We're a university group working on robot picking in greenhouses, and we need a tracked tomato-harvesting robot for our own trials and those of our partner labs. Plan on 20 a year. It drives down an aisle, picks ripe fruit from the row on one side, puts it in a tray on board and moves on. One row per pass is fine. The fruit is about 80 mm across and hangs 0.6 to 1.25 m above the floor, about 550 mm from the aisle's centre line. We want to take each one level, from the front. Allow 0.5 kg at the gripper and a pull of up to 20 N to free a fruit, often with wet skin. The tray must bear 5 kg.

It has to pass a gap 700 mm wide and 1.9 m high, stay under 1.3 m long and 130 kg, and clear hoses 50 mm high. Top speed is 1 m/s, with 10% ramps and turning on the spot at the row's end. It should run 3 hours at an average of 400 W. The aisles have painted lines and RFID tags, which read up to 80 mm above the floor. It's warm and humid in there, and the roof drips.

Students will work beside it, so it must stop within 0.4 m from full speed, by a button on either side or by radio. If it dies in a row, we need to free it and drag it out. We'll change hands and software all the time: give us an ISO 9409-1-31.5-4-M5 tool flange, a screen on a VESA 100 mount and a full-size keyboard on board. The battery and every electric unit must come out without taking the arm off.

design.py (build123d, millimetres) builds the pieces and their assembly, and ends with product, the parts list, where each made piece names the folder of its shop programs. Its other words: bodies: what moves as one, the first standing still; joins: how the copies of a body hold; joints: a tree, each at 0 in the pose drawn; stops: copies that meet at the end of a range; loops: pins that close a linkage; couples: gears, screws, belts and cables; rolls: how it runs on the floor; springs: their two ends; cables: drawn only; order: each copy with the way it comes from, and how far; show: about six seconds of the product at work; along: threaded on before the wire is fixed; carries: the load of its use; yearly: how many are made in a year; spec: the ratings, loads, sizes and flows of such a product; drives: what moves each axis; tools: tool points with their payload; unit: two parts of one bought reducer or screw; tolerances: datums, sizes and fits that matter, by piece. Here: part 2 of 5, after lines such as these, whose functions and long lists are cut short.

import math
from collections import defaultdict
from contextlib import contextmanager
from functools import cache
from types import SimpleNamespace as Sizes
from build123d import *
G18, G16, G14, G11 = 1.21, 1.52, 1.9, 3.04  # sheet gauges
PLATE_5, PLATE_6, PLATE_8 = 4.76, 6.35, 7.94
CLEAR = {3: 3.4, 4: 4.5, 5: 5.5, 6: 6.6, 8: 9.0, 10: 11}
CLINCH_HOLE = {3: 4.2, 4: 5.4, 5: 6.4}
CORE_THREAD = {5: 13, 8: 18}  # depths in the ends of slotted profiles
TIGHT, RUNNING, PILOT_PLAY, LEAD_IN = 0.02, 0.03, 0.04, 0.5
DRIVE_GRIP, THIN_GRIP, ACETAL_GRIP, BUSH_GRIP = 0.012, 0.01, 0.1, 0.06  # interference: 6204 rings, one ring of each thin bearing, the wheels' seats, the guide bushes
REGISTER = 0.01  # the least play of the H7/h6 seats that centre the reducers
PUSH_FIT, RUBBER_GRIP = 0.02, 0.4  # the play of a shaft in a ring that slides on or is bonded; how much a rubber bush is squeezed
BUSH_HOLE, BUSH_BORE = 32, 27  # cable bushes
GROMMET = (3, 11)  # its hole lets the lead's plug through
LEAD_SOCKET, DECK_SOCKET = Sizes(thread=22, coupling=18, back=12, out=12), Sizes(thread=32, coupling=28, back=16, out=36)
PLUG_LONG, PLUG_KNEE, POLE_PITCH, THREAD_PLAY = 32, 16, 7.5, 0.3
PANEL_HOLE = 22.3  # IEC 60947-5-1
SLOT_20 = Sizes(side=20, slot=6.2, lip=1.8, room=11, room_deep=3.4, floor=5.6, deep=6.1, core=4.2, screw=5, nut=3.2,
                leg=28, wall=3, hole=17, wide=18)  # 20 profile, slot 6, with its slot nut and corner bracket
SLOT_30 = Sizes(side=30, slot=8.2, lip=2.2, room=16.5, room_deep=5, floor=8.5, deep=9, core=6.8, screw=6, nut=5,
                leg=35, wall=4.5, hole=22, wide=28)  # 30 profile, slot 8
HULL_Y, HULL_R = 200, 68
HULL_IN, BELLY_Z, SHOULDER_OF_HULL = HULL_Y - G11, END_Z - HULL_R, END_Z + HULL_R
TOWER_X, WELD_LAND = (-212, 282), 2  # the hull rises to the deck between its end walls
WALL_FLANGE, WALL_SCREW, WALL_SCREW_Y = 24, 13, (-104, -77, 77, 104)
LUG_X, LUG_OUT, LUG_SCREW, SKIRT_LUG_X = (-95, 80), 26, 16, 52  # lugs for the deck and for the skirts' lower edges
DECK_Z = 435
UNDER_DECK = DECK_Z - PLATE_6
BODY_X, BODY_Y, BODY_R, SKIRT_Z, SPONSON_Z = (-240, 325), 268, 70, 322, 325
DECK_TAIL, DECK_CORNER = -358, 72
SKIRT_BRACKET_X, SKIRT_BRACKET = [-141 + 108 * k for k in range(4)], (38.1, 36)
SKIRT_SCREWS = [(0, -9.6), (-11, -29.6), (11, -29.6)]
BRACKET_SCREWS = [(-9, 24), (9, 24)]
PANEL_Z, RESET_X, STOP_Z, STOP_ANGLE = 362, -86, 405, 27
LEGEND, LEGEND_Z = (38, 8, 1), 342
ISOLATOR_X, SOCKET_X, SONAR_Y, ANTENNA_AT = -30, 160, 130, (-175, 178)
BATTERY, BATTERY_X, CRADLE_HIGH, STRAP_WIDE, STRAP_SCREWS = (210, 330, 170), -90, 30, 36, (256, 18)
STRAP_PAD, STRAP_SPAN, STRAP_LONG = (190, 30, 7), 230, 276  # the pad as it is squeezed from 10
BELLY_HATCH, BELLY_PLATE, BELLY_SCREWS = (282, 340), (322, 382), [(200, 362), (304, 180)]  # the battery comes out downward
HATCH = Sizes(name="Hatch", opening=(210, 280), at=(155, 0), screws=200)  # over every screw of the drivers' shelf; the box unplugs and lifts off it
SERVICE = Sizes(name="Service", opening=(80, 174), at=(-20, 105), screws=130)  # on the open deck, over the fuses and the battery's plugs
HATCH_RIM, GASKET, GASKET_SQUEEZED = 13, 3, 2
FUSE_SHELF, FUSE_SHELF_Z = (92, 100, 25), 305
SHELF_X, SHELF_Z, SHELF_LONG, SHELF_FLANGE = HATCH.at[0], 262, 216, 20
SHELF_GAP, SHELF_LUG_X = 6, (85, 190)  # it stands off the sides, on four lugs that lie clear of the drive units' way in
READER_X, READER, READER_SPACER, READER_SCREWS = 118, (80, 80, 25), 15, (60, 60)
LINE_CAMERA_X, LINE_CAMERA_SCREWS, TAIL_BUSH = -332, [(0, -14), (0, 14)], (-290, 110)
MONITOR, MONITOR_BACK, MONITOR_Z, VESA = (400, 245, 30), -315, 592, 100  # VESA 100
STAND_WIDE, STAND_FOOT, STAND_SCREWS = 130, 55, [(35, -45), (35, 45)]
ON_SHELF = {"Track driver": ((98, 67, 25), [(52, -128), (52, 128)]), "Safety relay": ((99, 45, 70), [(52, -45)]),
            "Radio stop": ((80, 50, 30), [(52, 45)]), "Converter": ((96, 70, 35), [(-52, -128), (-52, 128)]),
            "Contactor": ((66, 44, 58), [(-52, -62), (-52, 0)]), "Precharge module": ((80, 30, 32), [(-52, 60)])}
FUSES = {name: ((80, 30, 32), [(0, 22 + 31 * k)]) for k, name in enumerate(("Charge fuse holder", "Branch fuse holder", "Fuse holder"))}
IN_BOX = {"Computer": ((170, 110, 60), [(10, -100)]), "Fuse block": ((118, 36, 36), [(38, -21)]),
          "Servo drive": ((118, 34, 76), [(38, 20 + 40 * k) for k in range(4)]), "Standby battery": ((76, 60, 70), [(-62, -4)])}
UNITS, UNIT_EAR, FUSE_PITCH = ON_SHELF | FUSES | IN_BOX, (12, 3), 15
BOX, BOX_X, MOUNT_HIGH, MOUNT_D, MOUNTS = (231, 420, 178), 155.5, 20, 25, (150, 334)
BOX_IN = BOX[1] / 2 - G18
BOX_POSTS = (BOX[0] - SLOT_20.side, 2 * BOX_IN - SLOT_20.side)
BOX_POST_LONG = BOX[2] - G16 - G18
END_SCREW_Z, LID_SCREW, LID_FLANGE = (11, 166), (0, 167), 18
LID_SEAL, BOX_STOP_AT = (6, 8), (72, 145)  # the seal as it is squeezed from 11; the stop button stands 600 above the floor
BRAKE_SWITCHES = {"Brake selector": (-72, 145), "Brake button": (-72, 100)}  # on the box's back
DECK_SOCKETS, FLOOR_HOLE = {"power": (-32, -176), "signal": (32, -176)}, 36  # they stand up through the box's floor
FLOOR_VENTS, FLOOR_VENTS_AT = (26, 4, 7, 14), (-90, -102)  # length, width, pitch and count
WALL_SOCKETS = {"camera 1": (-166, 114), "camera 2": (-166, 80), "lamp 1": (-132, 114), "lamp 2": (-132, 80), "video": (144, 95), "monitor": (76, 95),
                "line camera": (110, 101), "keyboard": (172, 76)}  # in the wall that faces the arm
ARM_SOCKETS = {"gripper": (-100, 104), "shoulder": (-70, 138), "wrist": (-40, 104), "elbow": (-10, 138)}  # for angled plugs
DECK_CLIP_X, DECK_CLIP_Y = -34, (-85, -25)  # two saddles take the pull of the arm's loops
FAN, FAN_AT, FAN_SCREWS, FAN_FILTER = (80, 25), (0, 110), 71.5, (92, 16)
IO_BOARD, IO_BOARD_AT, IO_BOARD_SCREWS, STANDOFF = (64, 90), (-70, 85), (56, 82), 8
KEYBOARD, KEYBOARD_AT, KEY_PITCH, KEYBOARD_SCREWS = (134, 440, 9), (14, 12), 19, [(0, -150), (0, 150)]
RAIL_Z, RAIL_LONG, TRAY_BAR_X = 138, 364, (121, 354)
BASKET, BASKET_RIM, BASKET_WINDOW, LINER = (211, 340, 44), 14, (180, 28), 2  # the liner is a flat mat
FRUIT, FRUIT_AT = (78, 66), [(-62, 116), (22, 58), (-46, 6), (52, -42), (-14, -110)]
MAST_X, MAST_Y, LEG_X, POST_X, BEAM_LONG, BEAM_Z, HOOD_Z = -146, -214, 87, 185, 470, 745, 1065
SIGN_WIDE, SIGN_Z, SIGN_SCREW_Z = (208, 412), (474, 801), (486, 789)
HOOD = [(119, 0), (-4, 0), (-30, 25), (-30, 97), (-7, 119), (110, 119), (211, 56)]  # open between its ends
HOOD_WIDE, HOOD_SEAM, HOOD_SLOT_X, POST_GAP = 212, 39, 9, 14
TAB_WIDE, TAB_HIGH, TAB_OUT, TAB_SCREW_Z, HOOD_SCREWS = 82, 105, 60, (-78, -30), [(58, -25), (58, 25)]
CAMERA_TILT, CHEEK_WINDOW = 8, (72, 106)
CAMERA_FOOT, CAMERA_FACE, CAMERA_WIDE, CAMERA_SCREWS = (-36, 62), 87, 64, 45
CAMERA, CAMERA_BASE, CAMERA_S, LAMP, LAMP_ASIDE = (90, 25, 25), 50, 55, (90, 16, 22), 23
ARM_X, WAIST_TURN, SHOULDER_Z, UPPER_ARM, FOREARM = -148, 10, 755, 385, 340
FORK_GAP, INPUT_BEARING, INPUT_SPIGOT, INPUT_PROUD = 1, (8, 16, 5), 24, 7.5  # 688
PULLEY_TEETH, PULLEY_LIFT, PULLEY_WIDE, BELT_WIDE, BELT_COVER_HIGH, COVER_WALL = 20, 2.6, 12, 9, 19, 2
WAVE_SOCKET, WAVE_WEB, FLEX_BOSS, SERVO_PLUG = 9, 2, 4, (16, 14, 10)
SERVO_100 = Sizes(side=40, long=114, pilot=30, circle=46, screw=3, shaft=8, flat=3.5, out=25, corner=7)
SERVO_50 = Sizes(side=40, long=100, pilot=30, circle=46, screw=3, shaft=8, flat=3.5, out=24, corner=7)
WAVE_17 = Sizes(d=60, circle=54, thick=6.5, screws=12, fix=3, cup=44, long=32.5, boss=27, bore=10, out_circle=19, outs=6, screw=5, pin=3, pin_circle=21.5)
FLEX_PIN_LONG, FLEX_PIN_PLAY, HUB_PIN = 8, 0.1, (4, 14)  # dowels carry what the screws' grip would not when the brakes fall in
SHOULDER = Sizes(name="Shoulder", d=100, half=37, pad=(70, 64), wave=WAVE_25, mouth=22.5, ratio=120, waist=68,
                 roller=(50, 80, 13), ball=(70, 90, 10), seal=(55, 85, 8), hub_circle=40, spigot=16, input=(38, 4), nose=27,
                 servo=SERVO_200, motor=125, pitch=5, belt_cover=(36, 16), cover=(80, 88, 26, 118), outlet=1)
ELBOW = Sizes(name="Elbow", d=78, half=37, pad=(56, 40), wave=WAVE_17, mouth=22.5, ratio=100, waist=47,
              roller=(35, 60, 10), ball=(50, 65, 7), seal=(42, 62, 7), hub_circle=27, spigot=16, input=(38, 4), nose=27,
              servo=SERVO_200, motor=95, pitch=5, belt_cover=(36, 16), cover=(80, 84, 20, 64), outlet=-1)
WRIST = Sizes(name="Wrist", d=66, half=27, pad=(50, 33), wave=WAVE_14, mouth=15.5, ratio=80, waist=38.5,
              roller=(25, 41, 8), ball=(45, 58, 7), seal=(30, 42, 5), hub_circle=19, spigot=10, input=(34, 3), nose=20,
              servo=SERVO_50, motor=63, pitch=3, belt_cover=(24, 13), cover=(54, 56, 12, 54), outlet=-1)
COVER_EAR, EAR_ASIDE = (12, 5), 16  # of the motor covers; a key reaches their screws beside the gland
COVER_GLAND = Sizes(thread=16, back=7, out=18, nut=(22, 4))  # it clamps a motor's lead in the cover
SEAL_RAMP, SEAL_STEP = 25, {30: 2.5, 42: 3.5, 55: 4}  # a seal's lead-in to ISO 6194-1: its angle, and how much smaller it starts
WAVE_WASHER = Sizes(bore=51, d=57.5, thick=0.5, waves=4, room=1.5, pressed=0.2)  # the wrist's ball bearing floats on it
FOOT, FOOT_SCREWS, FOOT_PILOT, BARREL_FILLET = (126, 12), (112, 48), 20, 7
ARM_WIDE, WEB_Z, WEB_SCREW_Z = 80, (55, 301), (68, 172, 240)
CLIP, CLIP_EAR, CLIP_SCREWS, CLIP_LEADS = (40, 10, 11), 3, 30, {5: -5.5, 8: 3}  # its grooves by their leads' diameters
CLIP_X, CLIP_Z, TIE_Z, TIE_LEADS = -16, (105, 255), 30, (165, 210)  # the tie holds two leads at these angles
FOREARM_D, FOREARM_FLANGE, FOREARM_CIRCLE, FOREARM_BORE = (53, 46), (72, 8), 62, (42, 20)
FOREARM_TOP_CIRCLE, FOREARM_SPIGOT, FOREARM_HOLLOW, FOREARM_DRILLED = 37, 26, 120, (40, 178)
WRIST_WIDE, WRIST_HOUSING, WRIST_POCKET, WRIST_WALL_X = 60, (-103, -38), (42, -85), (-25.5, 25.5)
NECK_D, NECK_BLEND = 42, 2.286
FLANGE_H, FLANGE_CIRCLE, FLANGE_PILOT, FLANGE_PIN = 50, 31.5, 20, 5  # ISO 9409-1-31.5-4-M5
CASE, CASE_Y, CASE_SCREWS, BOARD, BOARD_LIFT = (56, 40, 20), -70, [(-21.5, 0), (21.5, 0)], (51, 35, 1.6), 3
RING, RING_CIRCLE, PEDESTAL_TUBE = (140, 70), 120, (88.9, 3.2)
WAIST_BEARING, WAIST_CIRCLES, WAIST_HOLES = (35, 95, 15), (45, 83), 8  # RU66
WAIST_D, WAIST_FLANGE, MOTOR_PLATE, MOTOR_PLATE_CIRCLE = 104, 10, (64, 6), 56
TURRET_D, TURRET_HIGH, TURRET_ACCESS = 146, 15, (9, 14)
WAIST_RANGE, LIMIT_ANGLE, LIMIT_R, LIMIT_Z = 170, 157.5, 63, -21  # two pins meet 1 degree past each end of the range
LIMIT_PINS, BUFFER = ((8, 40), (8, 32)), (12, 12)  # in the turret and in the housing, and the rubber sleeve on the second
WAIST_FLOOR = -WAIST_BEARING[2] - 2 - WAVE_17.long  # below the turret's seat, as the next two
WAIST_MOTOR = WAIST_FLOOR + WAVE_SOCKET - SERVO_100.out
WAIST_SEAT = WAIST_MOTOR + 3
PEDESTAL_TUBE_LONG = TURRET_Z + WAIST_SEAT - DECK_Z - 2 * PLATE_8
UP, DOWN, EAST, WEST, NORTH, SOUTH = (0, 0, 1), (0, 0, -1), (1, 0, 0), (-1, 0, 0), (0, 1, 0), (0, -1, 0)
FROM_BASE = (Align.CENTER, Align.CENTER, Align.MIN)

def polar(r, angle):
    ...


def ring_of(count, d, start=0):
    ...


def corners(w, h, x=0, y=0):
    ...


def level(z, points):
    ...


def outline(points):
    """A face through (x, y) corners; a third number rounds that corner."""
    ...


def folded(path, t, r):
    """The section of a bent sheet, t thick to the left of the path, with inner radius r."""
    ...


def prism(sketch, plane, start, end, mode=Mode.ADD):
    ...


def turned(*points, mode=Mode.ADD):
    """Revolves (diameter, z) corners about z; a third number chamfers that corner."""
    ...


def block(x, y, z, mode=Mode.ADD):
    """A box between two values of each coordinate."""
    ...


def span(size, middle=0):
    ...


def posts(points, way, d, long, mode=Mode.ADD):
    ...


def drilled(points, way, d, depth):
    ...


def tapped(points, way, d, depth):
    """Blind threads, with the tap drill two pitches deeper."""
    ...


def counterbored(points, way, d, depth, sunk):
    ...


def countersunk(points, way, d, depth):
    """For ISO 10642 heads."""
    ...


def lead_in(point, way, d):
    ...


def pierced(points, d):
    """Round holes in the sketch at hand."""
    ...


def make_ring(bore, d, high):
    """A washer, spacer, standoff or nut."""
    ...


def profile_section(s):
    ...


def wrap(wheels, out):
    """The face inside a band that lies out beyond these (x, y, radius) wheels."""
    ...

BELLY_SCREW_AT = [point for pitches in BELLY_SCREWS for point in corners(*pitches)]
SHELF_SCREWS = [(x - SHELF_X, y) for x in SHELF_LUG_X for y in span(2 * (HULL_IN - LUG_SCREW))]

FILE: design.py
def make_belly_gasket():
    with BuildPart() as part:
        with BuildSketch():
            RectangleRounded(*BELLY_PLATE, 10)
            RectangleRounded(*BELLY_HATCH, 8, mode=Mode.SUBTRACT)
            pierced(BELLY_SCREW_AT, CLEAR[6])
        extrude(amount=GASKET)
    return part.part


def make_battery_cradle():
    x, y = (size / 2 + 1 + G14 for size in BATTERY[:2])
    with BuildPart() as part:
        for half, other, plane in ((y, x, Plane.YZ), (x, y, Plane.XZ)):
            prism(folded([(-half, CRADLE_HIGH), (-half, 0), (half, 0), (half, CRADLE_HIGH)], G14, 2), plane, 6 - other, other - 6)
        with BuildSketch():
            RectangleRounded(BATTERY[0] - 60, BATTERY[1] - 100, 20)
        extrude(amount=G14, mode=Mode.SUBTRACT)
    return part.part


def make_battery_strap():
    x, high, foot = STRAP_SPAN / 2, BATTERY[2] + G14 + STRAP_PAD[2], STRAP_LONG / 2
    with BuildPart() as part:
        prism(folded([(-foot, 0), (-x, 0), (-x, high), (x, high), (x, 0), (foot, 0)], G16, 1.6), Plane.XZ, *span(STRAP_WIDE))
        drilled(level(0, corners(*STRAP_SCREWS)), UP, CLINCH_HOLE[5], G16)
    return part.part


def make_strap_pad():
    with BuildPart() as part:
        Box(*STRAP_PAD, align=FROM_BASE)
    return part.part


def unit_screws(name):
    return [(x, 0) for x in span(UNITS[name][0][0] - UNIT_EAR[0])]


def unit_holes(names):
    return [(x + a, y + b) for name in names for x, y in UNITS[name][1] for a, b in unit_screws(name)]


def make_unit(name):
    """A bought electric unit: a finned case with a terminal block at its -x end, on a foot with two screw holes."""
    (long, wide, high), (ear, foot) = UNITS[name][0], UNIT_EAR
    end = ear - long / 2
    with BuildPart() as part:
        with BuildSketch():
            RectangleRounded(long, wide, 3)
        extrude(amount=foot)
        block((end, -end), span(wide), (0, high))
        block((end, end + 16), span(wide), (high - 10, high), Mode.SUBTRACT)
        block((end + 2, end + 13), span(wide - 8), (high - 10, high - 1))
        with Locations((8, 0, high)):
            with GridLocations(0, 8, 1, int(wide // 8) - 1):
                Box(-2 * end - 24, 3.5, 8, mode=Mode.SUBTRACT)
        drilled(level(0, unit_screws(name)), UP, CLEAR[4], foot)
    return part.part


def make_shelf():
    x = SHELF_LONG / 2
    with BuildPart() as part:
        prism(folded([(x, -SHELF_FLANGE), (x, 0), (-x, 0), (-x, -SHELF_FLANGE)], G14, 2), Plane.XZ, *span(2 * (HULL_IN - SHELF_GAP)))
        drilled(level(0, SHELF_SCREWS), DOWN, CLEAR[6], G14)
        drilled(level(0, unit_holes(ON_SHELF)), DOWN, CLINCH_HOLE[4], G14)
    return part.part


def make_fuse_block():
    """Its first two terminals take the feed and the return; each of the other four has a blade fuse."""
    (long, wide, high), (ear, foot) = UNITS["Fuse block"][0], UNIT_EAR
    with BuildPart() as part:
        with BuildSketch():
            RectangleRounded(long, wide, 3)
        extrude(amount=foot)
        block(span(long - 2 * ear), span(wide), (0, high - 10))
        block(span(long - 2 * ear - 4), (4, wide / 2 - 2), (high - 10, high - 1))
        for k in range(2, 6):
            block(span(5, ear + 7.5 + k * FUSE_PITCH - long / 2), (-16, 2), (high - 10, high))
        drilled(level(0, unit_screws("Fuse block")), UP, CLEAR[4], foot)
    return part.part


def make_fuse_shelf():
    long, out, flange = FUSE_SHELF
    with BuildPart() as part:
        prism(folded([(out, 0), (0, 0), (0, -flange)], G14, 2), Plane.YZ, *span(long))
        drilled(level(0, unit_holes(FUSES)), DOWN, CLINCH_HOLE[4], G14)
    return part.part


def make_reader_spacer():
    with BuildPart() as part:
        with BuildSketch():
            RectangleRounded(*READER[:2], 6)
            pierced(corners(*READER_SCREWS), CLEAR[5])
            pierced([(0, 0)], 2 * GROMMET[1])
        extrude(amount=READER_SPACER)
    return part.part


def make_landmark_reader():
    with BuildPart() as part:
        with BuildSketch():
            RectangleRounded(*READER[:2], 6)
        extrude(amount=-READER[2])
        chamfer(part.faces().sort_by(Axis.Z)[0].edges(), 3)
        posts([(0, 0, 0)], UP, 12, 6)
        drilled(level(0, corners(*READER_SCREWS)), DOWN, 5, 12)
    return part.part


# ---------------------------------------------------------------- deck and body
DECK_SCREWS = ([(x, y) for x in (TOWER_X[0] - WALL_SCREW, TOWER_X[1] + WALL_SCREW) for y in WALL_SCREW_Y]
               + [(x, y) for y in span(2 * (HULL_Y + LUG_SCREW)) for x in LUG_X])
BRACKET_HOLES = [(x + a, side * (BODY_Y - G16 - b)) for side in (-1, 1) for x in SKIRT_BRACKET_X for a, b in BRACKET_SCREWS]
LEG_HOLES = corners(2 * LEG_X, SLOT_30.side + 2 * SLOT_30.hole, MAST_X, MAST_Y)
DECK_CLIP_HOLES = [(DECK_CLIP_X, y) for middle in DECK_CLIP_Y for y in span(CLIP_SCREWS, middle)]


def hatch_screws(hatch, x=0, y=0):
    return corners(hatch.opening[0] + HATCH_RIM, hatch.screws, x, y)


def make_deck():
    y = BODY_Y
    with BuildPart() as part:
        with BuildSketch():
            add(outline([(BODY_X[1], -y, BODY_R), (BODY_X[1], y, BODY_R), (DECK_TAIL + DECK_CORNER, y, 5), (DECK_TAIL, y - DECK_CORNER, 5),
                         (DECK_TAIL, DECK_CORNER - y, 5), (DECK_TAIL + DECK_CORNER, -y, 5)]))
            pierced(DECK_SCREWS, CLEAR[5])
            pierced(BRACKET_HOLES, 5)
            pierced(LEG_HOLES + corners(*MOUNTS, BOX_X) + [(MONITOR_BACK + a, b) for a, b in STAND_SCREWS], 6)
            pierced([(ARM_X + a, b) for a, b in ring_of(6, RING_CIRCLE, 30)], CLEAR[8])
            pierced([(LINE_CAMERA_X + a, b) for a, b in LINE_CAMERA_SCREWS], CLEAR[4])
            pierced(DECK_CLIP_HOLES, 4)
            pierced([(ARM_X, 0)], RING[1])  # the waist motor comes down through it on its plate
            pierced([TAIL_BUSH], BUSH_HOLE)
            pierced([(BOX_X + a, b) for a, b in DECK_SOCKETS.values()], DECK_SOCKET.thread + THREAD_PLAY)
            pierced([ANTENNA_AT], PANEL_HOLE)
            for hatch in (HATCH, SERVICE):
                pierced(hatch_screws(hatch, *hatch.at), 5)
                with Locations(hatch.at):
                    RectangleRounded(*hatch.opening, 12, mode=Mode.SUBTRACT)
        extrude(amount=-PLATE_6)
    return part.part


def hatch_plan(hatch):
    with BuildSketch() as sketch:
        RectangleRounded(*[size + 2 * HATCH_RIM for size in hatch.opening], 12)
        pierced(hatch_screws(hatch), CLEAR[5])
    return sketch.sketch


def make_hatch_cover(hatch):
    with BuildPart() as part:
        extrude(hatch_plan(hatch), G14)
    return part.part


def make_hatch_gasket(hatch):
    with BuildPart() as part:
        with BuildSketch():
            add(hatch_plan(hatch))
            RectangleRounded(*hatch.opening, 12, mode=Mode.SUBTRACT)
        extrude(amount=GASKET)
    return part.part


def panel_places(side):
    """The panel devices of one skirt: name, point and outward direction."""
    flank, (x0, x1) = side * BODY_Y, BODY_X
    sonars = [("Sonar", (x0, side * SONAR_Y, PANEL_Z), WEST), ("Sonar", (x1, side * SONAR_Y, PANEL_Z), EAST)]
    if side > 0:
        return sonars + [(name, (x, flank, PANEL_Z), NORTH) for name, x in (("Isolator", ISOLATOR_X), ("Charging socket", SOCKET_X))]
    a, b = polar(1, STOP_ANGLE - 90)
    corner = (x1 - BODY_R + BODY_R * a, flank + BODY_R + BODY_R * b, STOP_Z)
    return sonars + [("Stop button", corner, (a, b, 0)), ("Reset button", (RESET_X, flank, PANEL_Z), SOUTH)]


def make_skirt(side):
    path = [(BODY_X[1], side * 0.3), (BODY_X[1], side * BODY_Y), (BODY_X[0], side * BODY_Y), (BODY_X[0], side * 0.3)]
    with BuildPart() as part:
        prism(folded(path[::side], G16, BODY_R - G16), Plane.XY, SKIRT_Z, UNDER_DECK)
        drilled([(x + a, side * BODY_Y, UNDER_DECK + b) for x in SKIRT_BRACKET_X for a, b in SKIRT_SCREWS], (0, -side, 0), CLEAR[5], G16)
        drilled([(SKIRT_LUG_X, side * BODY_Y, SPONSON_Z + G16 / 2 + LUG_SCREW)], (0, -side, 0), CLEAR[5], G16)
        for _, point, way in panel_places(side):
            drilled([point], -Vector(way), PANEL_HOLE, 6)
    return part.part


def make_skirt_bracket():
    leg, long = SKIRT_BRACKET
    with BuildPart() as part:
        prism(outline([(0, 0), (0, -leg), (PLATE_5, -leg), (PLATE_5, -PLATE_5), (leg, -PLATE_5), (leg, 0)]), Plane.YZ, *span(long))
        drilled([(x, 0, z) for x, z in SKIRT_SCREWS], NORTH, 5, PLATE_5)
        drilled(level(0, BRACKET_SCREWS), DOWN, CLEAR[5], PLATE_5)
    return part.part


def make_panel_device(kind):
    """A 22 mm panel device; the panel's face is z = 0. Its contact block is a plain cylinder"""
    head = {"Sonar": [(26, 0), (26, 1.5, 0.7), (18, 1.5), (18, 0.8), (0, 0.8)],
            "Stop button": [(26, 0), (26, 3), (18, 3), (18, 7), (29, 7), (29, 12), (20, 16), (0, 17)],
            "Reset button": [(27, 0), (27, 6, 1.5), (20, 6), (20, 10, 1.5), (0, 10)],
            "Isolator": [(32, 0), (32, 5, 1.5), (14, 5), (14, 9), (0, 9)],
            "Brake selector": [(27, 0), (27, 6, 1.5), (14, 6), (14, 9), (0, 9)],
            "Brake button": [(27, 0), (27, 12, 1), (22, 12), (22, 6), (20, 6), (20, 9, 1), (0, 9)],
            "Charging socket": [(30, 0), (30, 10, 1.5), (20, 10), (20, 3), (0, 3)],
            "Antenna": [(48, 0), (48, 12), (42, 24), (26, 30), (0, 31)]}[kind]
    deep = {"Sonar": 18, "Antenna": 14}.get(kind, 34)
    with BuildPart() as part:
        turned((0, -deep), (19, -deep), (19, -12), (22, -12), (22, 0), *head)
        if kind == "Isolator":
            block(span(7), span(34), (9, 22))
        if kind == "Brake selector":
            block(span(6), span(22), (9, 19))
    return part.part


def make_legend_plate():
    with BuildPart() as part:
        with BuildSketch():
            RectangleRounded(*LEGEND[:2], 1)
        extrude(amount=LEGEND[2])
    return part.part


def make_line_camera():
    with BuildPart() as part:
        prism(outline([(-20, 0), (-20, -14), (10, -38), (20, -38), (20, 0)]), Plane.XZ, *span(42))
        posts([(-5, 0, -26)], (-24, 0, -30), 20, 12)
        drilled(level(0, LINE_CAMERA_SCREWS), DOWN, 4, 9)
    return part.part


def make_monitor():
    """Its back is z = 0 and its screen faces +z."""
    wide, high, deep = MONITOR
    with BuildPart() as part:
        with BuildSketch():
            RectangleRounded(wide, high, 5)
        extrude(amount=deep)
        chamfer(part.faces().sort_by(Axis.Z)[0].edges(), 4)
        block(span(wide - 26), span(high - 30), (deep - 2, deep), Mode.SUBTRACT)
        block(span(60, -110), span(20, -60), (-8, 0))
        drilled(level(0, corners(VESA, VESA)), UP, 4, 10)
    return part.part


def make_monitor_stand():
    middle = MONITOR_Z - DECK_Z
    with BuildPart() as part:
        prism(folded([(0, middle + STAND_WIDE / 2), (0, 0), (STAND_FOOT, 0)], G11, 3.2), Plane.XZ, *span(STAND_WIDE))
        drilled([(0, y, z) for y, z in corners(VESA, VESA, 0, middle)], EAST, CLEAR[4], G11)
        drilled(level(0, STAND_SCREWS), UP, CLEAR[6], G11)
    return part.part


# ---------------------------------------------------------------- control box and tray
def make_rubber_mount():
    with BuildPart() as part:
        turned((0, -6), (6, -6, 0.5), (6, 0), (MOUNT_D, 0), (MOUNT_D, MOUNT_HIGH), (6, MOUNT_HIGH), (6, MOUNT_HIGH - 10), (0, MOUNT_HIGH - 10))
    return part.part


def make_box_tub():
    x, wall, high = BOX[0] / 2, BOX_IN - SLOT_20.side - 0.4, BOX[2] - G18 - 0.4
    with BuildPart() as part:
        prism(folded([(-x, high), (-x, 0), (x, 0), (x, high)], G16, 1.6), Plane.XZ, -wall, wall)
        for side in (-1, 1):
            ear = [(x - 5, wall), (x - 5, wall + 2), (x, wall + 2), (x, BOX_IN)]
            prism(outline([(a, side * b) for a, b in ear + [(-a, b) for a, b in ear[::-1]]]), Plane.XY, 0, G16)
        drilled(level(0, corners(*BOX_POSTS)), UP, CLEAR[5], G16)
        drilled(level(0, corners(*MOUNTS)), UP, CLEAR[6], G16)
        drilled(level(0, unit_holes(IN_BOX)), UP, CLINCH_HOLE[4], G16)
        drilled(level(0, corners(*IO_BOARD_SCREWS, *IO_BOARD_AT)), UP, CLINCH_HOLE[3], G16)
        drilled(level(0, DECK_SOCKETS.values()), UP, FLOOR_HOLE, G16)
        drilled([(-x, y, z) for y, z in (WALL_SOCKETS | ARM_SOCKETS).values()], EAST, PANEL_HOLE, G16)
        with BuildSketch():
            with Locations(FLOOR_VENTS_AT):
                with GridLocations(0, FLOOR_VENTS[2], 1, FLOOR_VENTS[3]):
                    SlotOverall(*FLOOR_VENTS[:2])
        extrude(amount=G16, mode=Mode.SUBTRACT)
    return part.part


def make_box_post():
    with BuildPart() as part:
        extrude(profile_section(SLOT_20), BOX_POST_LONG)
        drilled([(0, 0, 0)], UP, 5, CORE_THREAD[5])
    return part.part


END_SCREWS = [(x, z) for x in span(BOX_POSTS[0]) for z in END_SCREW_Z]


def make_box_end(fan):
    with BuildPart() as part:
        with BuildSketch():
            with Locations((0, BOX[2] / 2)):
                RectangleRounded(BOX[0], BOX[2], 1.5)
            pierced(END_SCREWS + [LID_SCREW], CLEAR[5])
            if fan:
                pierced(corners(FAN_SCREWS, FAN_SCREWS, *FAN_AT), CLEAR[4])
                pierced([BOX_STOP_AT, *BRAKE_SWITCHES.values()], PANEL_HOLE)
                for k in range(-4, 5):
                    with Locations((FAN_AT[0] + 8 * k, FAN_AT[1])):
                        SlotOverall(2 * round(math.sqrt(37 ** 2 - (8 * k) ** 2)), 5, rotation=90, mode=Mode.SUBTRACT)
            else:
                pierced([(0, 90), (0, 146)], 3.5)
        extrude(amount=G18)
    return part.part


def make_box_lid():
    x, y, tongue = BOX[0] / 2, BOX_IN, BOX[0] / 2 - SLOT_20.side - 2
    with BuildPart() as part:
        prism(folded([(y, -LID_FLANGE), (y, 0), (-y, 0), (-y, -LID_FLANGE)], G18, 1.3), Plane.YZ, -tongue, tongue)
        for side in (-1, 1):
            wing = [(tongue, y - 4), (tongue + 1.5, y - 4), (tongue + 1.5, y), (x, y)]
            prism(outline([(side * a, b) for a, b in wing + [(a, -b) for a, b in wing[::-1]]]), Plane.XY, -G18, 0)
        drilled([(LID_SCREW[0], -y, LID_SCREW[1] - BOX[2])], NORTH, CLINCH_HOLE[5], 2 * y)
        drilled([(KEYBOARD_AT[0] + a, KEYBOARD_AT[1] + b, 0) for a, b in KEYBOARD_SCREWS], DOWN, CLEAR[4], G18)
    return part.part


def make_lid_seal():
    with BuildPart() as part:
        Box(LID_SEAL[0], BOX_POSTS[1] - SLOT_20.side - 1, LID_SEAL[1], align=(Align.CENTER, Align.CENTER, Align.MAX))
    return part.part


def make_fan_filter():
    """Its louvres shed water outward. The filter mat behind them is not drawn"""
    side, deep = FAN_FILTER
    with BuildPart() as part:
        with BuildSketch():
            RectangleRounded(side, side, 5)
        extrude(amount=deep)
        chamfer(part.faces().sort_by(Axis.Z)[-1].edges(), 2)
        drilled([(0, 0, 0)], UP, FAN[0] - 2, deep - 6)
        for y in range(-24, 36, 9):
            prism(outline([(y, deep - 6), (y + 5, deep - 6), (y - 1, deep), (y - 6, deep)]), Plane.YZ, *span(54), Mode.SUBTRACT)
        counterbored(level(deep, corners(FAN_SCREWS, FAN_SCREWS)), DOWN, 4, deep, deep - 4)
    return part.part


def make_fan():
    side, deep = FAN
    with BuildPart() as part:
        with BuildSketch():
            RectangleRounded(side, side, 4)
            Circle(side / 2 - 2, mode=Mode.SUBTRACT)
            Circle(15)
            with PolarLocations(side / 4, 7):
                Rectangle(side / 2 - 2.5, 6)
            pierced(corners(FAN_SCREWS, FAN_SCREWS), 4)
        extrude(amount=deep)
    return part.part


def make_interface_board():
    with BuildPart() as part:
        with BuildSketch():
            Rectangle(*IO_BOARD)
            pierced(corners(*IO_BOARD_SCREWS), 3.2)
        extrude(amount=BOARD[2])
    return part.part


def make_keyboard():
    """ANSI layout; a row lists its keys' widths, and its gaps as negative widths."""
    rows = [[1, -1, 1, 1, 1, 1, -0.5, 1, 1, 1, 1, -0.5, 1, 1, 1, 1, -0.25, 1, 1, 1, -0.25, 1, 1, 1, 1],
            [1] * 13 + [2, -0.25, 1, 1, 1, -0.25, 1, 1, 1, 1], [1.5] + [1] * 12 + [1.5, -0.25, 1, 1, 1, -0.25, 1, 1, 1, 1],
            [1.75] + [1] * 11 + [2.25, -3.5, 1, 1, 1, 1], [2.25] + [1] * 10 + [2.75, -1.25, 1, -1.25, 1, 1, 1, 1],
            [1.25] * 3 + [6.25] + [1.25] * 4 + [-0.25, 1, 1, 1, -0.25, 2, 1, 1]]
    with BuildPart() as part:
        with BuildSketch():
            RectangleRounded(*KEYBOARD[:2], 6)
        extrude(amount=KEYBOARD[2])
        chamfer(part.faces().sort_by(Axis.Z)[-1].edges(), 1.5)
        with BuildSketch(Plane.XY.offset(KEYBOARD[2])):
            for n, row in enumerate(rows):
                for k, wide in enumerate(row):
                    if wide > 0:
                        with Locations(((n - 2.5) * KEY_PITCH, (sum(map(abs, row[:k])) + wide / 2 - 11.25) * KEY_PITCH)):
                            Rectangle(KEY_PITCH - 4, wide * KEY_PITCH - 4)
        extrude(amount=4)
        drilled(level(0, KEYBOARD_SCREWS), UP, 4, 8)
    return part.part


def make_tray_rail():
    """The bars' screws are sunk through its lips, and bear on its core."""
    s = SLOT_20
    with BuildPart() as part:
        extrude(profile_section(s), RAIL_LONG)
        counterbored([(s.side / 2, 0, z) for z in TRAY_BAR_X], WEST, s.screw, s.side, s.deep)
    return part.part


TRAY_BAR_LONG = BOX_POSTS[1] - SLOT_20.side


def make_tray_bar():
    with BuildPart() as part:
        extrude(profile_section(SLOT_20), TRAY_BAR_LONG)
        drilled([(0, 0, 0)], UP, 5, CORE_THREAD[5])
        drilled([(0, 0, TRAY_BAR_LONG)], DOWN, 5, CORE_THREAD[5])
    return part.part


def make_basket():
    x, y, high = BASKET[0] / 2, BASKET[1] / 2, BASKET[2]
    with BuildPart() as part:
        prism(folded([(-x - BASKET_RIM, high), (-x, high), (-x, 0), (x, 0), (x, high), (x + BASKET_RIM, high)], G18, 1.3), Plane.XZ, 4 - y, y - 4)
        prism(folded([(-y, high), (-y, 0), (y, 0), (y, high)], G18, 1.3), Plane.YZ, 4 - x, x - 4)
        with BuildSketch(Plane.YZ):
            with Locations((0, high / 2)):
                with GridLocations(15, 15, 21, 2):
                    Rectangle(8, 11)
        extrude(amount=x, both=True, mode=Mode.SUBTRACT)
        with BuildSketch(Plane.XZ):
            with Locations((0, high / 2 + 1)):
                RectangleRounded(*BASKET_WINDOW, 4)
        extrude(amount=y, both=True, mode=Mode.SUBTRACT)
    return part.part


def make_liner():
    with BuildPart() as part:
        with BuildSketch():
            RectangleRounded(BASKET[0] - 8, BASKET[1] - 8, 10)
        extrude(amount=LINER)
    return part.part


def make_tomato():
    r, high = FRUIT[0] / 2, FRUIT[1]
    with BuildPart() as part:
        with BuildSketch(Plane.XZ):
            with BuildLine():
                Polyline((0, high - 5), (0, 0), (8, 0))
                Spline((8, 0), (r, high / 2), (15, high), (0, high - 5), tangents=[(1, 0), (0, 1), (-1, 0), (-1, -0.6)])
            make_face()
        revolve(axis=Axis.Z)
    return part.part


# ---------------------------------------------------------------- mast
LEG_LONG, POST_LONG = BEAM_Z - SLOT_30.side / 2 - DECK_Z, HOOD_Z - POST_GAP - BEAM_Z - SLOT_30.side / 2
SIGN_SCREWS = [(x, z) for z, wide in zip(SIGN_SCREW_Z, (LEG_X, POST_X)) for x in (-wide, wide)]


def make_mast_upright(long):
    with BuildPart() as part:
        extrude(profile_section(SLOT_30), long)
        drilled([(0, 0, 0)], UP, 8, CORE_THREAD[8])
    return part.part


def make_mast_beam():
    """The screws of the legs and posts are sunk through its lips, and bear on its core."""
    s = SLOT_30
    with BuildPart() as part:
        prism(profile_section(s), Plane.YZ, *span(BEAM_LONG))
        counterbored([(x, 0, s.side / 2) for x in span(2 * LEG_X)], DOWN, 8, s.side, s.deep)
        counterbored([(x, 0, -s.side / 2) for x in span(2 * POST_X)], UP, 8, s.side, s.deep)
    return part.part


def make_sign():
    (low, high), (z0, z1) = SIGN_WIDE, SIGN_Z
    with BuildPart() as part:
        with BuildSketch():
            add(outline([(-low / 2, z0, 3), (low / 2, z0, 3), (high / 2, z1, 3), (-high / 2, z1, 3)]))
            pierced(SIGN_SCREWS, CLEAR[6])
        extrude(amount=G11)
    return part.part


def make_hood_tab():
    x = SLOT_30.side / 2
    with BuildPart() as part:
        prism(folded([(x + TAB_OUT, 0), (x, 0), (x, -TAB_HIGH)], G11, 4), Plane.XZ, *span(TAB_WIDE))
        drilled([(x, 0, z) for z in TAB_SCREW_Z], EAST, CLEAR[6], G11)
        drilled(level(0, HOOD_SCREWS), DOWN, CLEAR[5], G11)
    return part.part


def make_hood_floor():
    with BuildPart() as part:
        prism(folded([(HOOD[2][0], HOOD_SEAM), *HOOD[2::-1]], G16, 1.6), Plane.XZ, *span(HOOD_WIDE - 2 * G16))
        drilled(level(0, HOOD_SCREWS), UP, CLEAR[5], G16)
        with BuildSketch():
            with Locations((HOOD_SLOT_X, 0)):
                SlotOverall(64, 10, rotation=90)
        extrude(amount=G16, mode=Mode.SUBTRACT)
    return part.part


def make_hood_roof():
    with BuildPart() as part:
        prism(folded([*HOOD[:2:-1], (HOOD[2][0], HOOD_SEAM)], G16, 1.6), Plane.XZ, *span(HOOD_WIDE - 2 * G16))
    return part.part


def make_hood_cheek(window):
    """The cheek on the row's side has a window, through which the camera and its lamp go in and look out."""
    (left, right), top = span(CHEEK_WINDOW[0], HOOD_SCREWS[0][0]), CHEEK_WINDOW[1]
    with BuildPart() as part:
        with BuildSketch():
            add(outline([(*point, G16 + 1.6) for point in HOOD[:-1]] + [(*HOOD[-1], 0.6)]))
            if window:
                add(outline([(left, -1), (right, -1), (right, top, 6), (left, top, 6)]), mode=Mode.SUBTRACT)
        extrude(amount=G16)
    return part.part


def camera_face(s, aside=0):
    """The camera bracket's sloping face, s above its bend; x runs up it, and z is the line of sight."""
    (x, z), ahead = polar(1, 90 - CAMERA_TILT), polar(1, -CAMERA_TILT)
    return Plane((CAMERA_FOOT[1] + s * x, aside, G16 + s * z), x_dir=(x, 0, z), z_dir=(ahead[0], 0, ahead[1]))


CAMERA_SEATS = {"Stereo camera": camera_face(CAMERA_S), "Lamp": camera_face(CAMERA_S, LAMP_ASIDE)}
CAMERA_FOOT_SCREWS = [(y, 0) for _, y in HOOD_SCREWS]


def make_camera_bracket():
    top = camera_face(CAMERA_FACE).origin
    with BuildPart() as part:
        prism(folded([(CAMERA_FOOT[0], G16), (CAMERA_FOOT[1], G16), (top.X, top.Z)], G14, 2), Plane.XZ, *span(CAMERA_WIDE))
        drilled(level(G16, CAMERA_FOOT_SCREWS), UP, CLINCH_HOLE[5], G14)
        for face in CAMERA_SEATS.values():
            drilled([face.from_local_coords((x, 0)) for x in span(CAMERA_SCREWS)], -face.z_dir, CLEAR[4], G14)
    return part.part


def make_stereo_camera():
    long, high, deep = CAMERA
    with BuildPart() as part:
        with BuildSketch():
            SlotOverall(long, high)
        extrude(amount=deep)
        posts([(x, 0, deep) for x in span(CAMERA_BASE)], UP, 18, 3)
        drilled([(x, 0, deep + 3) for x in span(CAMERA_BASE)], DOWN, 12, 2)
        drilled([(x, 0, 0) for x in span(CAMERA_SCREWS)], UP, 4, 9)
    return part.part


def make_lamp():
    long, high, deep = LAMP
    with BuildPart() as part:
        Box(long, high, deep, align=FROM_BASE)
        block(span(long - 8), span(high - 5), (deep - 1, deep), Mode.SUBTRACT)
        drilled([(x, 0, 0) for x in span(CAMERA_SCREWS)], UP, 4, 9)
    return part.part


# ---------------------------------------------------------------- arm: motors, reducers and belts
def make_servo(s):
    """Its flange's face is z = 0, with the shaft toward +z."""
    with BuildPart() as part:
        with BuildSketch():
            RectangleRounded(s.side, s.side, 2)
        extrude(amount=-9)
        with BuildSketch(Plane.XY.offset(-9)) as body:
            Rectangle(s.side, s.side)
            chamfer(body.vertices(), s.corner)
        extrude(amount=31 - s.long)
        posts([(0, 0, 22 - s.long)], DOWN, s.side - 6, 22 - SERVO_PLUG[2])
        block(span(SERVO_PLUG[0]), span(SERVO_PLUG[1]), (-s.long, SERVO_PLUG[2] - s.long))
        posts([(0, 0, 0)], UP, s.pilot - PILOT_PLAY, 2.5)
        drilled([(0, 0, 2.5)], DOWN, s.shaft + 0.2, 42.7)
        drilled(level(0, ring_of(4, s.circle, 45)), DOWN, s.screw, 12)
    return part.part


def make_servo_shaft(s):
    with BuildPart() as part:
        turned((0, -40), (s.shaft, -40), (s.shaft, s.out, 0.3), (0, s.out))
        block((s.flat, s.shaft), span(s.shaft), (8, s.out), Mode.SUBTRACT)
        drilled([(0, 0, s.out)], DOWN, 4, 9)
    return part.part


def make_circular_spline(w):
    """The three parts of a strain wave set have z = 0 at the mouth of the cup. They are drawn round and without teeth"""
    with BuildPart() as part:
        turned((w.cup + 0.2, -w.thick), (w.d - REGISTER, -w.thick, 0.3), (w.d - REGISTER, 0, 0.3), (w.cup + 0.2, 0))
        drilled(level(0, ring_of(w.screws, w.circle)), DOWN, CLEAR[w.fix], w.thick)
    return part.part


def flex_screws(w):
    return ring_of(w.outs, w.out_circle)


def flex_pins(w):
    return ring_of(2, w.pin_circle, 180 / w.outs)


def flex_holes(w, z, way):
    """In the hub at hand: the threads and the dowels' holes under the flexspline's boss."""
    tapped(level(z, flex_screws(w)), way, w.screw, 2 * w.screw + 1.5)
    if w.pin:
        drilled(level(z, flex_pins(w)), way, w.pin - TIGHT, FLEX_PIN_LONG - FLEX_BOSS + 1)

def make_flexspline(w):
    boss = FLEX_BOSS - w.long
    with BuildPart() as part:
        turned((w.bore, -w.long), (w.boss, -w.long), (w.boss, 1 - w.long), (w.cup, 1 - w.long), (w.cup, 0), (w.cup - 1.6, 0),
               (w.cup - 1.6, 1.8 - w.long), (w.boss + 1.5, 1.8 - w.long), (w.boss + 1.5, boss), (w.bore, boss))
        drilled(level(boss, flex_screws(w)), DOWN, CLEAR[w.screw], FLEX_BOSS)
        if w.pin:
            drilled(level(boss, flex_pins(w)), DOWN, w.pin + FLEX_PIN_PLAY, FLEX_BOSS)
    return part.part


def make_wave_generator(w):
    """Its hub's Oldham coupling takes up the shaft's offset, and is drawn in one with it"""
    end = -WAVE_SOCKET - WAVE_WEB
    with BuildPart() as part:
        turned((CLEAR[4], end), (16, end), (16, -w.thick), (w.cup - 1.8, -w.thick, 0.3), (w.cup - 1.8, 0, 0.3), (CLEAR[4], 0))
        with BuildSketch():
            Circle(INPUT_BEARING[0] / 2 + 0.01)
            with Locations((SERVO_50.flat + 0.02, 0)):
                Rectangle(2, 8, align=(Align.MIN, Align.CENTER), mode=Mode.SUBTRACT)
        extrude(amount=-WAVE_SOCKET, mode=Mode.SUBTRACT)
    return part.part


def pulley_radius(j):
    return PULLEY_TEETH * j.pitch / 2 / math.pi - 0.12 * j.pitch


def make_pulley(j, bore):
    """An HTD pulley with two flanges, a nose and a set screw thread; z = 0 is the fork plate's face."""
    r, top, nose = pulley_radius(j), PULLEY_LIFT + PULLEY_WIDE, INPUT_PROUD - PLATE_8
    with BuildPart() as part:
        with BuildSketch(Plane.XY.offset(PULLEY_LIFT)):
            Circle(r)
            pierced(ring_of(PULLEY_TEETH, 2 * r - 0.2 * j.pitch), 0.64 * j.pitch)
        extrude(amount=PULLEY_WIDE)
        posts([(0, 0, PULLEY_LIFT), (0, 0, top - 1)], UP, 2 * r + 5, 1)
        posts([(0, 0, nose)], UP, bore + 2.4, PULLEY_LIFT - nose)
        drilled([(0, 0, top)], DOWN, bore + 0.02, top - nose)
        drilled([(0, 0, PULLEY_LIFT + PULLEY_WIDE / 2)], EAST, j.input[1], r + 1)
    return part.part


def make_belt(j):
    r, root = pulley_radius(j) + 0.02, pulley_radius(j) - 0.1 * j.pitch
    ends = [polar(root, 360 * k / PULLEY_TEETH) for k in range(PULLEY_TEETH // 2 + 1)]
    teeth = ends + [(x, -j.motor - y) for x, y in ends] + [(x, -k * j.pitch) for x in (-root, root) for k in range(1, j.motor // j.pitch)]
    with BuildPart() as part:
        with BuildSketch():
            with Locations((0, -j.motor / 2)):
                SlotCenterToCenter(j.motor, 2 * r + 0.7 * j.pitch, rotation=90)
                SlotCenterToCenter(j.motor, 2 * r, rotation=90, mode=Mode.SUBTRACT)
            with Locations(*teeth):
                Circle(0.29 * j.pitch)
        extrude(amount=BELT_WIDE / 2, both=True)
    return part.part


# ---------------------------------------------------------------- arm: pitch joints
def roller_z(j):
    return -j.half + j.seal[2] + 1


def bearing_seats(j):
    """The crossed roller bearing is tight on its hub and bonded into the barrel; the ball bearing is tight in the barrel, and its hub slides in.
    At the wrist, where the housing sets the fork's width, it is tight on its hub, and floats in the barrel on a wave washer."""
    return j.roller[1] + PUSH_FIT, j.ball[1] + (PUSH_FIT if j is WRIST else -THIN_GRIP)


def ball_journal(j):
    return j.ball[0] + (THIN_GRIP if j is WRIST else -PUSH_FIT)


def ball_floor(j):
    return j.half - j.ball[2] - WAVE_WASHER.room * (j is WRIST)


def hub_screws(j):
    return ring_of(j.wave.outs, j.hub_circle, 180 / j.wave.outs)


def hub_pins(j):
    return ring_of(2, j.hub_circle + 5)


def make_barrel(j):
    wide, high = j.pad
    top = {"Shoulder": high + 3, "Elbow": high + 2.5, "Wrist": FLANGE_H}[j.name]
    spline, ball, roller = j.mouth - j.wave.thick, ball_floor(j), roller_z(j) + j.roller[2]
    roller_seat, ball_seat = bearing_seats(j)
    with BuildPart() as part:
        with BuildSketch() as section:
            Circle(j.d / 2)
            Rectangle(wide, high, align=(Align.CENTER, Align.MIN))
            if j is SHOULDER:
                with Locations((0, high)):
                    Rectangle(*FOOT, align=(Align.CENTER, Align.MAX))
            fillet([v for v in section.vertices() if abs(abs(v.X) - wide / 2) < 0.01 and 1 < v.Y < high - 1], BARREL_FILLET)
        extrude(amount=j.half, both=True)
        turned((0, -j.half), (j.seal[1] + 1, -j.half), (j.seal[1], LEAD_IN - j.half), (j.seal[1], j.seal[2] - j.half), (roller_seat, j.seal[2] - j.half),
               (roller_seat, roller), (j.waist, roller), (j.waist, spline), (j.wave.d, spline), (j.wave.d, ball), (ball_seat, ball),
               (ball_seat, j.half - LEAD_IN), (ball_seat + 1, j.half), (0, j.half), mode=Mode.SUBTRACT)
        tapped(level(spline, ring_of(j.wave.screws, j.wave.circle)), DOWN, j.wave.fix, 3 * j.wave.fix - 1)
        boss = {"Shoulder": FOOT_PILOT - PILOT_PLAY, "Elbow": FOREARM_BORE[0] - PILOT_PLAY, "Wrist": NECK_D}[j.name]
        posts([(0, high, 0)], NORTH, boss, top - high)
        chamfer(part.faces().sort_by(Axis.Y)[-1].edges(), LEAD_IN)
        if j is WRIST:
            fillet(part.faces().filter_by(Plane.XZ).sort_by(Axis.Y)[0].inner_wires()[0].edges(), NECK_BLEND)
        if j is SHOULDER:
            drilled([(x, high, z) for x, z in corners(*FOOT_SCREWS)], SOUTH, CLEAR[6], FOOT[1])
        elif j is ELBOW:
            tapped([(x, high, z) for x, z in ring_of(4, FOREARM_CIRCLE, 45)], SOUTH, 4, 10)
        else:
            drilled([(0, top, 0)], SOUTH, FLANGE_PILOT, 4)
            lead_in((0, top, 0), SOUTH, FLANGE_PILOT)
            tapped([(x, top, z) for x, z in ring_of(4, FLANGE_CIRCLE)], SOUTH, 5, 10)
            drilled([(x, top, z) for x, z in ring_of(1, FLANGE_CIRCLE, 45)], SOUTH, FLANGE_PIN - TIGHT, 6)
    return part.part


def seal_ramp(j):
    return round(SEAL_STEP[j.seal[0]] / 2 / math.tan(math.radians(SEAL_RAMP)), 1)


def make_output_hub(j):
    """It carries the crossed roller bearing and the flexspline; the shaft seal goes up a ramp, and runs on its hard-anodised collar."""
    plate, seat, cup, w = -j.half - FORK_GAP, roller_z(j), j.mouth - j.wave.long, j.wave
    spigot, pilot, journal = j.spigot - PILOT_PLAY, w.bore - REGISTER, j.roller[0] + THIN_GRIP
    with BuildPart() as part:
        turned((0, plate - 3), (spigot, plate - 3, LEAD_IN), (spigot, plate), (j.seal[0] - SEAL_STEP[j.seal[0]], plate), (j.seal[0], plate + seal_ramp(j)),
               (j.seal[0], seat, LEAD_IN), (journal, seat), (journal, cup, LEAD_IN), (pilot, cup), (pilot, cup + 2, LEAD_IN), (0, cup + 2))
        flex_holes(w, cup, DOWN)
        tapped(level(plate, hub_screws(j)), UP, w.screw, 2 * w.screw + 1.5)
        if w.pin:
            drilled(level(plate, hub_pins(j)), UP, HUB_PIN[0] - TIGHT, HUB_PIN[1] / 2)
    return part.part


def make_input_hub(j):
    """It carries the barrel's ball bearing outside, and the input shaft's bearings inside."""
    plate, seat, wide = j.half + FORK_GAP, INPUT_BEARING[1] - 0.01, INPUT_BEARING[2]
    top, spigot, journal = plate + INPUT_PROUD, INPUT_SPIGOT - PILOT_PLAY, ball_journal(j)
    with BuildPart() as part:
        turned((seat, j.nose, 0.3), (journal, j.nose, LEAD_IN), (journal, j.half), (j.ball[0] + 4, j.half), (j.ball[0] + 4, plate), (spigot, plate),
               (spigot, top, LEAD_IN), (seat, top, 0.3), (seat, top - wide), (13, top - wide), (13, j.nose + wide), (seat, j.nose + wide))
        drilled(level(plate, ring_of(4, j.input[0], 45)), DOWN, j.input[1], plate - j.nose)
    return part.part


def make_input_shaft(j):
    """It is bonded into both inner rings with retaining compound."""
    d, low, plate = INPUT_BEARING[0], j.mouth - WAVE_SOCKET, j.half + FORK_GAP + PLATE_8
    top = plate + PULLEY_LIFT + PULLEY_WIDE
    with BuildPart() as part:
        turned((0, low), (d, low, 0.3), (d, j.nose - 2), (10.4, j.nose - 2), (10.4, j.nose), (d - PUSH_FIT, j.nose), (d - PUSH_FIT, top, 0.3), (0, top))
        block((SERVO_50.flat, d), span(d), (low, j.mouth + 1), Mode.SUBTRACT)
        block((SERVO_50.flat, d), span(d), (plate + PULLEY_LIFT, top), Mode.SUBTRACT)
        tapped([(0, 0, low)], UP, 4, 8)
    return part.part


def belt_cover_screws(j):
    return [(0, -j.input[0] / 2 - 8), (0, j.servo.pilot / 2 + 10 - j.motor)]


def cover_ears(j):
    return list(zip(span(2 * EAR_ASIDE), span(j.cover[1] + 10)))


def input_holes(j):
    """In the fork plate's sketch: the input hub's seat, the slots on which the motor tensions its belt, the cover's threads."""
    s = j.servo
    pierced([(0, 0)], INPUT_SPIGOT)
    pierced(ring_of(4, j.input[0], 45), CLEAR[j.input[1]])
    pierced(belt_cover_screws(j), 3)
    with Locations((0, -j.motor)):
        SlotCenterToCenter(2, s.pilot + 0.2, rotation=90, mode=Mode.SUBTRACT)
        with Locations(*ring_of(4, s.circle, 45)):
            SlotCenterToCenter(2, CLEAR[s.screw], rotation=90, mode=Mode.SUBTRACT)


def output_holes(j, y, toward):
    """In the fork plate's sketch: the output hub's seat at y, the window for the motor, the motor cover's threads."""
    middle = y + toward * j.motor
    pierced([(0, y)], j.spigot)
    pierced([(a, y + b) for a, b in hub_screws(j)], CLEAR[j.wave.screw])
    if j.wave.pin:
        pierced([(a, y + b) for a, b in hub_pins(j)], HUB_PIN[0] - TIGHT)
    pierced([(a, middle + b) for a, b in cover_ears(j)], 3)
    with Locations((0, middle)):
        RectangleRounded(j.servo.side + 2, j.servo.side + 4, 4, mode=Mode.SUBTRACT)


def make_upper_arm_plate(j, other):
    """It takes the belt of joint j and the output of the other joint."""
    screws = [-z if j is SHOULDER else z - UPPER_ARM for z in WEB_SCREW_Z]
    with BuildPart() as part:
        with BuildSketch():
            with Locations((0, -UPPER_ARM / 2)):
                SlotCenterToCenter(UPPER_ARM, ARM_WIDE, rotation=90)
            input_holes(j)
            output_holes(other, -UPPER_ARM, 1)
        extrude(amount=PLATE_8)
        for side in (-1, 1):
            tapped([(side * ARM_WIDE / 2, y, PLATE_8 / 2) for y in screws], (-side, 0, 0), 3, 7.5)
    return part.part


WEB_SCREWS = [(x, z) for x in span(2 * (SHOULDER.half + FORK_GAP) + PLATE_8) for z in WEB_SCREW_Z]
CLIP_HOLES = [(x, z) for x in span(CLIP_SCREWS, CLIP_X) for z in CLIP_Z]


def make_upper_arm_web():
    with BuildPart() as part:
        with BuildSketch():
            with Locations((0, sum(WEB_Z) / 2)):
                RectangleRounded(2 * (SHOULDER.half + FORK_GAP + PLATE_8), WEB_Z[1] - WEB_Z[0], 2)
            pierced(WEB_SCREWS, CLEAR[3])
            pierced(CLIP_HOLES, CLINCH_HOLE[4])
        extrude(amount=G14)
    return part.part


def make_cable_clip():
    """A saddle that clamps two leads down: its grooves are shallower than they are thick."""
    long, wide, high = CLIP
    x = CLIP_SCREWS / 2 - 5
    with BuildPart() as part:
        with BuildSketch(Plane.XZ):
            add(outline([(-long / 2, 0), (long / 2, 0), (long / 2, CLIP_EAR), (x, CLIP_EAR), (x, high, 3), (-x, high, 3), (-x, CLIP_EAR), (-long / 2, CLIP_EAR)]))
            for d, across in CLIP_LEADS.items():
                with Locations((across, 0)):
                    SlotOverall(2 * (d - RUBBER_GRIP), d, rotation=90, mode=Mode.SUBTRACT)
        extrude(amount=wide / 2, both=True)
        drilled([(a, 0, 0) for a in span(CLIP_SCREWS)], UP, CLEAR[4], CLIP_EAR)
    return part.part


def make_belt_cover(j):
    half, corner = j.belt_cover
    low = -j.motor - half - 2

    def plan(inset):
        return outline([(inset - half, low + inset, corner - inset), (half - inset, low + inset, corner - inset),
                        (half - inset, half - inset, half - inset - 0.5), (inset - half, half - inset, half - inset - 0.5)])

    with BuildPart() as part:
        extrude(plan(0), BELT_COVER_HIGH)
        fillet(part.faces().sort_by(Axis.Z)[-1].edges(), 3.5)
        extrude(plan(COVER_WALL), BELT_COVER_HIGH - COVER_WALL, mode=Mode.SUBTRACT)
        posts(level(0, belt_cover_screws(j)), UP, 8, BELT_COVER_HIGH - 1)
        countersunk(level(BELT_COVER_HIGH, belt_cover_screws(j)), DOWN, 3, BELT_COVER_HIGH)
        drilled(level(BELT_COVER_HIGH, [(0, 0), (0, -j.motor)]), DOWN, 11, COVER_WALL)
    return part.part


def make_motor_cover(j):
    wide, high, corner, long = j.cover
    with BuildPart() as part:
        with BuildSketch():
            RectangleRounded(wide, high, corner)
        extrude(amount=long)
        fillet(part.faces().sort_by(Axis.Z)[-1].edges(), 4)
        with BuildSketch():
            SlotCenterPoint((0, 0), cover_ears(j)[1], COVER_EAR[0])
        extrude(amount=COVER_EAR[1])
        with BuildSketch():
            RectangleRounded(wide - 2 * COVER_WALL, high - 2 * COVER_WALL, corner - COVER_WALL)
        extrude(amount=long - COVER_WALL, mode=Mode.SUBTRACT)
        drilled(level(0, cover_ears(j)), UP, CLEAR[3], COVER_EAR[1])
        drilled([(0, 0, motor_outlet(j))], (0, j.outlet, 0), COVER_GLAND.thread + THREAD_PLAY, high)
    return part.part


def motor_outlet(j):
    """How far from its foot a motor cover lets the lead out."""
    return j.servo.long - 2 * (j.half + FORK_GAP) - PLATE_8 - SERVO_PLUG[2] / 2


# ---------------------------------------------------------------- arm: waist
PEDESTAL_SCREWS = ring_of(6, RING_CIRCLE, 30 - WAIST_TURN)
TURRET_SCREWS = corners(*FOOT_SCREWS[::-1])
MOTOR_PLATE_SCREWS, WAIST_MOTOR_SCREWS = ring_of(4, MOTOR_PLATE_CIRCLE, 15), ring_of(4, SERVO_100.circle, 45)
INNER_RING_SCREWS, OUTER_RING_SCREWS = (ring_of(WAIST_HOLES, circle) for circle in WAIST_CIRCLES)
TURRET_PIN_AT = polar(LIMIT_R, LIMIT_ANGLE + WAIST_TURN - 180)


def make_pedestal_ring():
    with BuildPart() as part:
        with BuildSketch():
            Circle(RING[0] / 2)
            pierced([(0, 0)], RING[1])
            pierced(PEDESTAL_SCREWS, 8)
        extrude(amount=PLATE_8)
    return part.part


def make_pedestal_tube():
    d, wall = PEDESTAL_TUBE
    return make_ring(d - 2 * wall, d, PEDESTAL_TUBE_LONG)


def make_waist_housing():
    """The wave generator comes in from below, through its throat."""
    w, seat, spigot, (plate, thick) = WAVE_17, -WAIST_BEARING[2], RING[1] - 0.3, MOTOR_PLATE
    with BuildPart() as part:
        turned((plate, WAIST_MOTOR, LEAD_IN), (spigot, WAIST_MOTOR, LEAD_IN), (spigot, WAIST_SEAT), (RING[0], WAIST_SEAT, LEAD_IN),
               (RING[0], WAIST_SEAT + WAIST_FLANGE, LEAD_IN), (WAIST_D, WAIST_SEAT + WAIST_FLANGE), (WAIST_D, seat + 4, LEAD_IN),
               (WAIST_BEARING[1], seat + 4, LEAD_IN), (WAIST_BEARING[1], seat), (72, seat), (72, WAIST_FLOOR + 3), (w.d, WAIST_FLOOR + 3, LEAD_IN),
               (w.d, WAIST_FLOOR), (w.cup + 3, WAIST_FLOOR), (w.cup + 3, WAIST_MOTOR + thick), (plate, WAIST_MOTOR + thick))
        drilled(level(WAIST_SEAT, PEDESTAL_SCREWS), UP, CLEAR[8], WAIST_FLANGE)
        tapped(level(seat, OUTER_RING_SCREWS), DOWN, 4, 11)
        tapped(level(WAIST_FLOOR, ring_of(w.screws, w.circle)), DOWN, 3, 7)
        tapped(level(WAIST_MOTOR + thick, MOTOR_PLATE_SCREWS), UP, 3, 7)
        drilled([(*polar(WAIST_D / 2, LIMIT_ANGLE), LIMIT_Z)], (*polar(-1, LIMIT_ANGLE), 0), LIMIT_PINS[1][0] - TIGHT, WAIST_D / 4)
    return part.part


def make_waist_motor_plate():
    d, thick = MOTOR_PLATE
    with BuildPart() as part:
        turned((SERVO_100.pilot, 0, LEAD_IN), (d - REGISTER, 0, 0.3), (d - REGISTER, thick, LEAD_IN), (SERVO_100.pilot, thick, 0.3))
        drilled(level(0, MOTOR_PLATE_SCREWS), UP, CLEAR[3], thick)
        counterbored(level(thick, WAIST_MOTOR_SCREWS), DOWN, 3, thick, 3.3)
    return part.part


def make_waist_ring(outer):
    """A ring of the crossed roller bearing: the outer is counterbored, the inner tapped M4. The top is z = 0."""
    bore, d, high = WAIST_BEARING
    a, b = (60.4, d) if outer else (bore, 60)
    with BuildPart() as part:
        turned((a, -high), (b, -high), (b, 0), (a, 0))
        if outer:
            counterbored(level(0, OUTER_RING_SCREWS), DOWN, 4, high, 4.4)
        else:
            drilled(level(0, INNER_RING_SCREWS), DOWN, 4, high)
    return part.part


def make_turret():
    """A driver reaches the outer ring's and the pedestal's screws through its plain holes."""
    cup, pilot, bore = WAIST_FLOOR + WAVE_17.long, WAVE_17.bore - REGISTER, WAIST_BEARING[0] - REGISTER
    with BuildPart() as part:
        turned((0, cup - 2), (pilot, cup - 2, LEAD_IN), (pilot, cup), (bore, cup, LEAD_IN), (bore, 0), (56, 0), (56, 1), (TURRET_D, 1, LEAD_IN),
               (TURRET_D, TURRET_HIGH, 1), (FOOT_PILOT, TURRET_HIGH, LEAD_IN), (FOOT_PILOT, TURRET_HIGH - 4), (0, TURRET_HIGH - 4))
        flex_holes(WAVE_17, cup, UP)
        counterbored(level(TURRET_HIGH, INNER_RING_SCREWS), DOWN, 4, TURRET_HIGH, 5)
        for screws_below, d in zip((OUTER_RING_SCREWS, PEDESTAL_SCREWS), TURRET_ACCESS):
            drilled(level(TURRET_HIGH, screws_below), DOWN, d, TURRET_HIGH)
        drilled(level(TURRET_HIGH, TURRET_SCREWS), DOWN, 6, TURRET_HIGH)
        drilled([(*TURRET_PIN_AT, TURRET_HIGH)], DOWN, LIMIT_PINS[0][0] - TIGHT, TURRET_HIGH)
    return part.part


# ---------------------------------------------------------------- arm: forearm and wrist
FOREARM_LONG = FOREARM - ELBOW.pad[1] + WRIST_HOUSING[0]


def make_forearm():
    (flange, thick), (wide, narrow), top = FOREARM_FLANGE, FOREARM_BORE, FOREARM_LONG
    spigot, (drill, deep) = FOREARM_SPIGOT - PILOT_PLAY, FOREARM_DRILLED
    with BuildPart() as part:
        turned((wide, 0, LEAD_IN), (flange, 0, LEAD_IN), (flange, thick, LEAD_IN), (FOREARM_D[0], thick), (FOREARM_D[1], top, LEAD_IN), (spigot, top),
               (spigot, top + 2.5, LEAD_IN), (narrow, top + 2.5), (narrow, deep), (drill, deep), (drill, FOREARM_HOLLOW), (wide, FOREARM_HOLLOW))
        drilled(level(0, ring_of(4, FOREARM_CIRCLE, 45)), UP, CLEAR[4], thick)
        tapped(level(top, ring_of(4, FOREARM_TOP_CIRCLE, 45)), DOWN, 4, 10)
    return part.part


TIE_R = (FOREARM_D[0] + (FOREARM_D[1] - FOREARM_D[0]) * (TIE_Z - FOREARM_FLANGE[1]) / (FOREARM_LONG - FOREARM_FLANGE[1])) / 2


def make_cable_tie():
    """It is drawn round the forearm and the two leads on its left side."""
    bundle = [(0, 0, TIE_R)] + [(*polar(TIE_R + 2.5, angle), 2.5) for angle in TIE_LEADS]
    with BuildPart() as part:
        with BuildSketch():
            add(wrap(bundle, 1))
            add(wrap(bundle, 0), mode=Mode.SUBTRACT)
        extrude(amount=3.6)
        block(span(6), (TIE_R + 0.5, TIE_R + 5), (-1, 4.6))
    return part.part
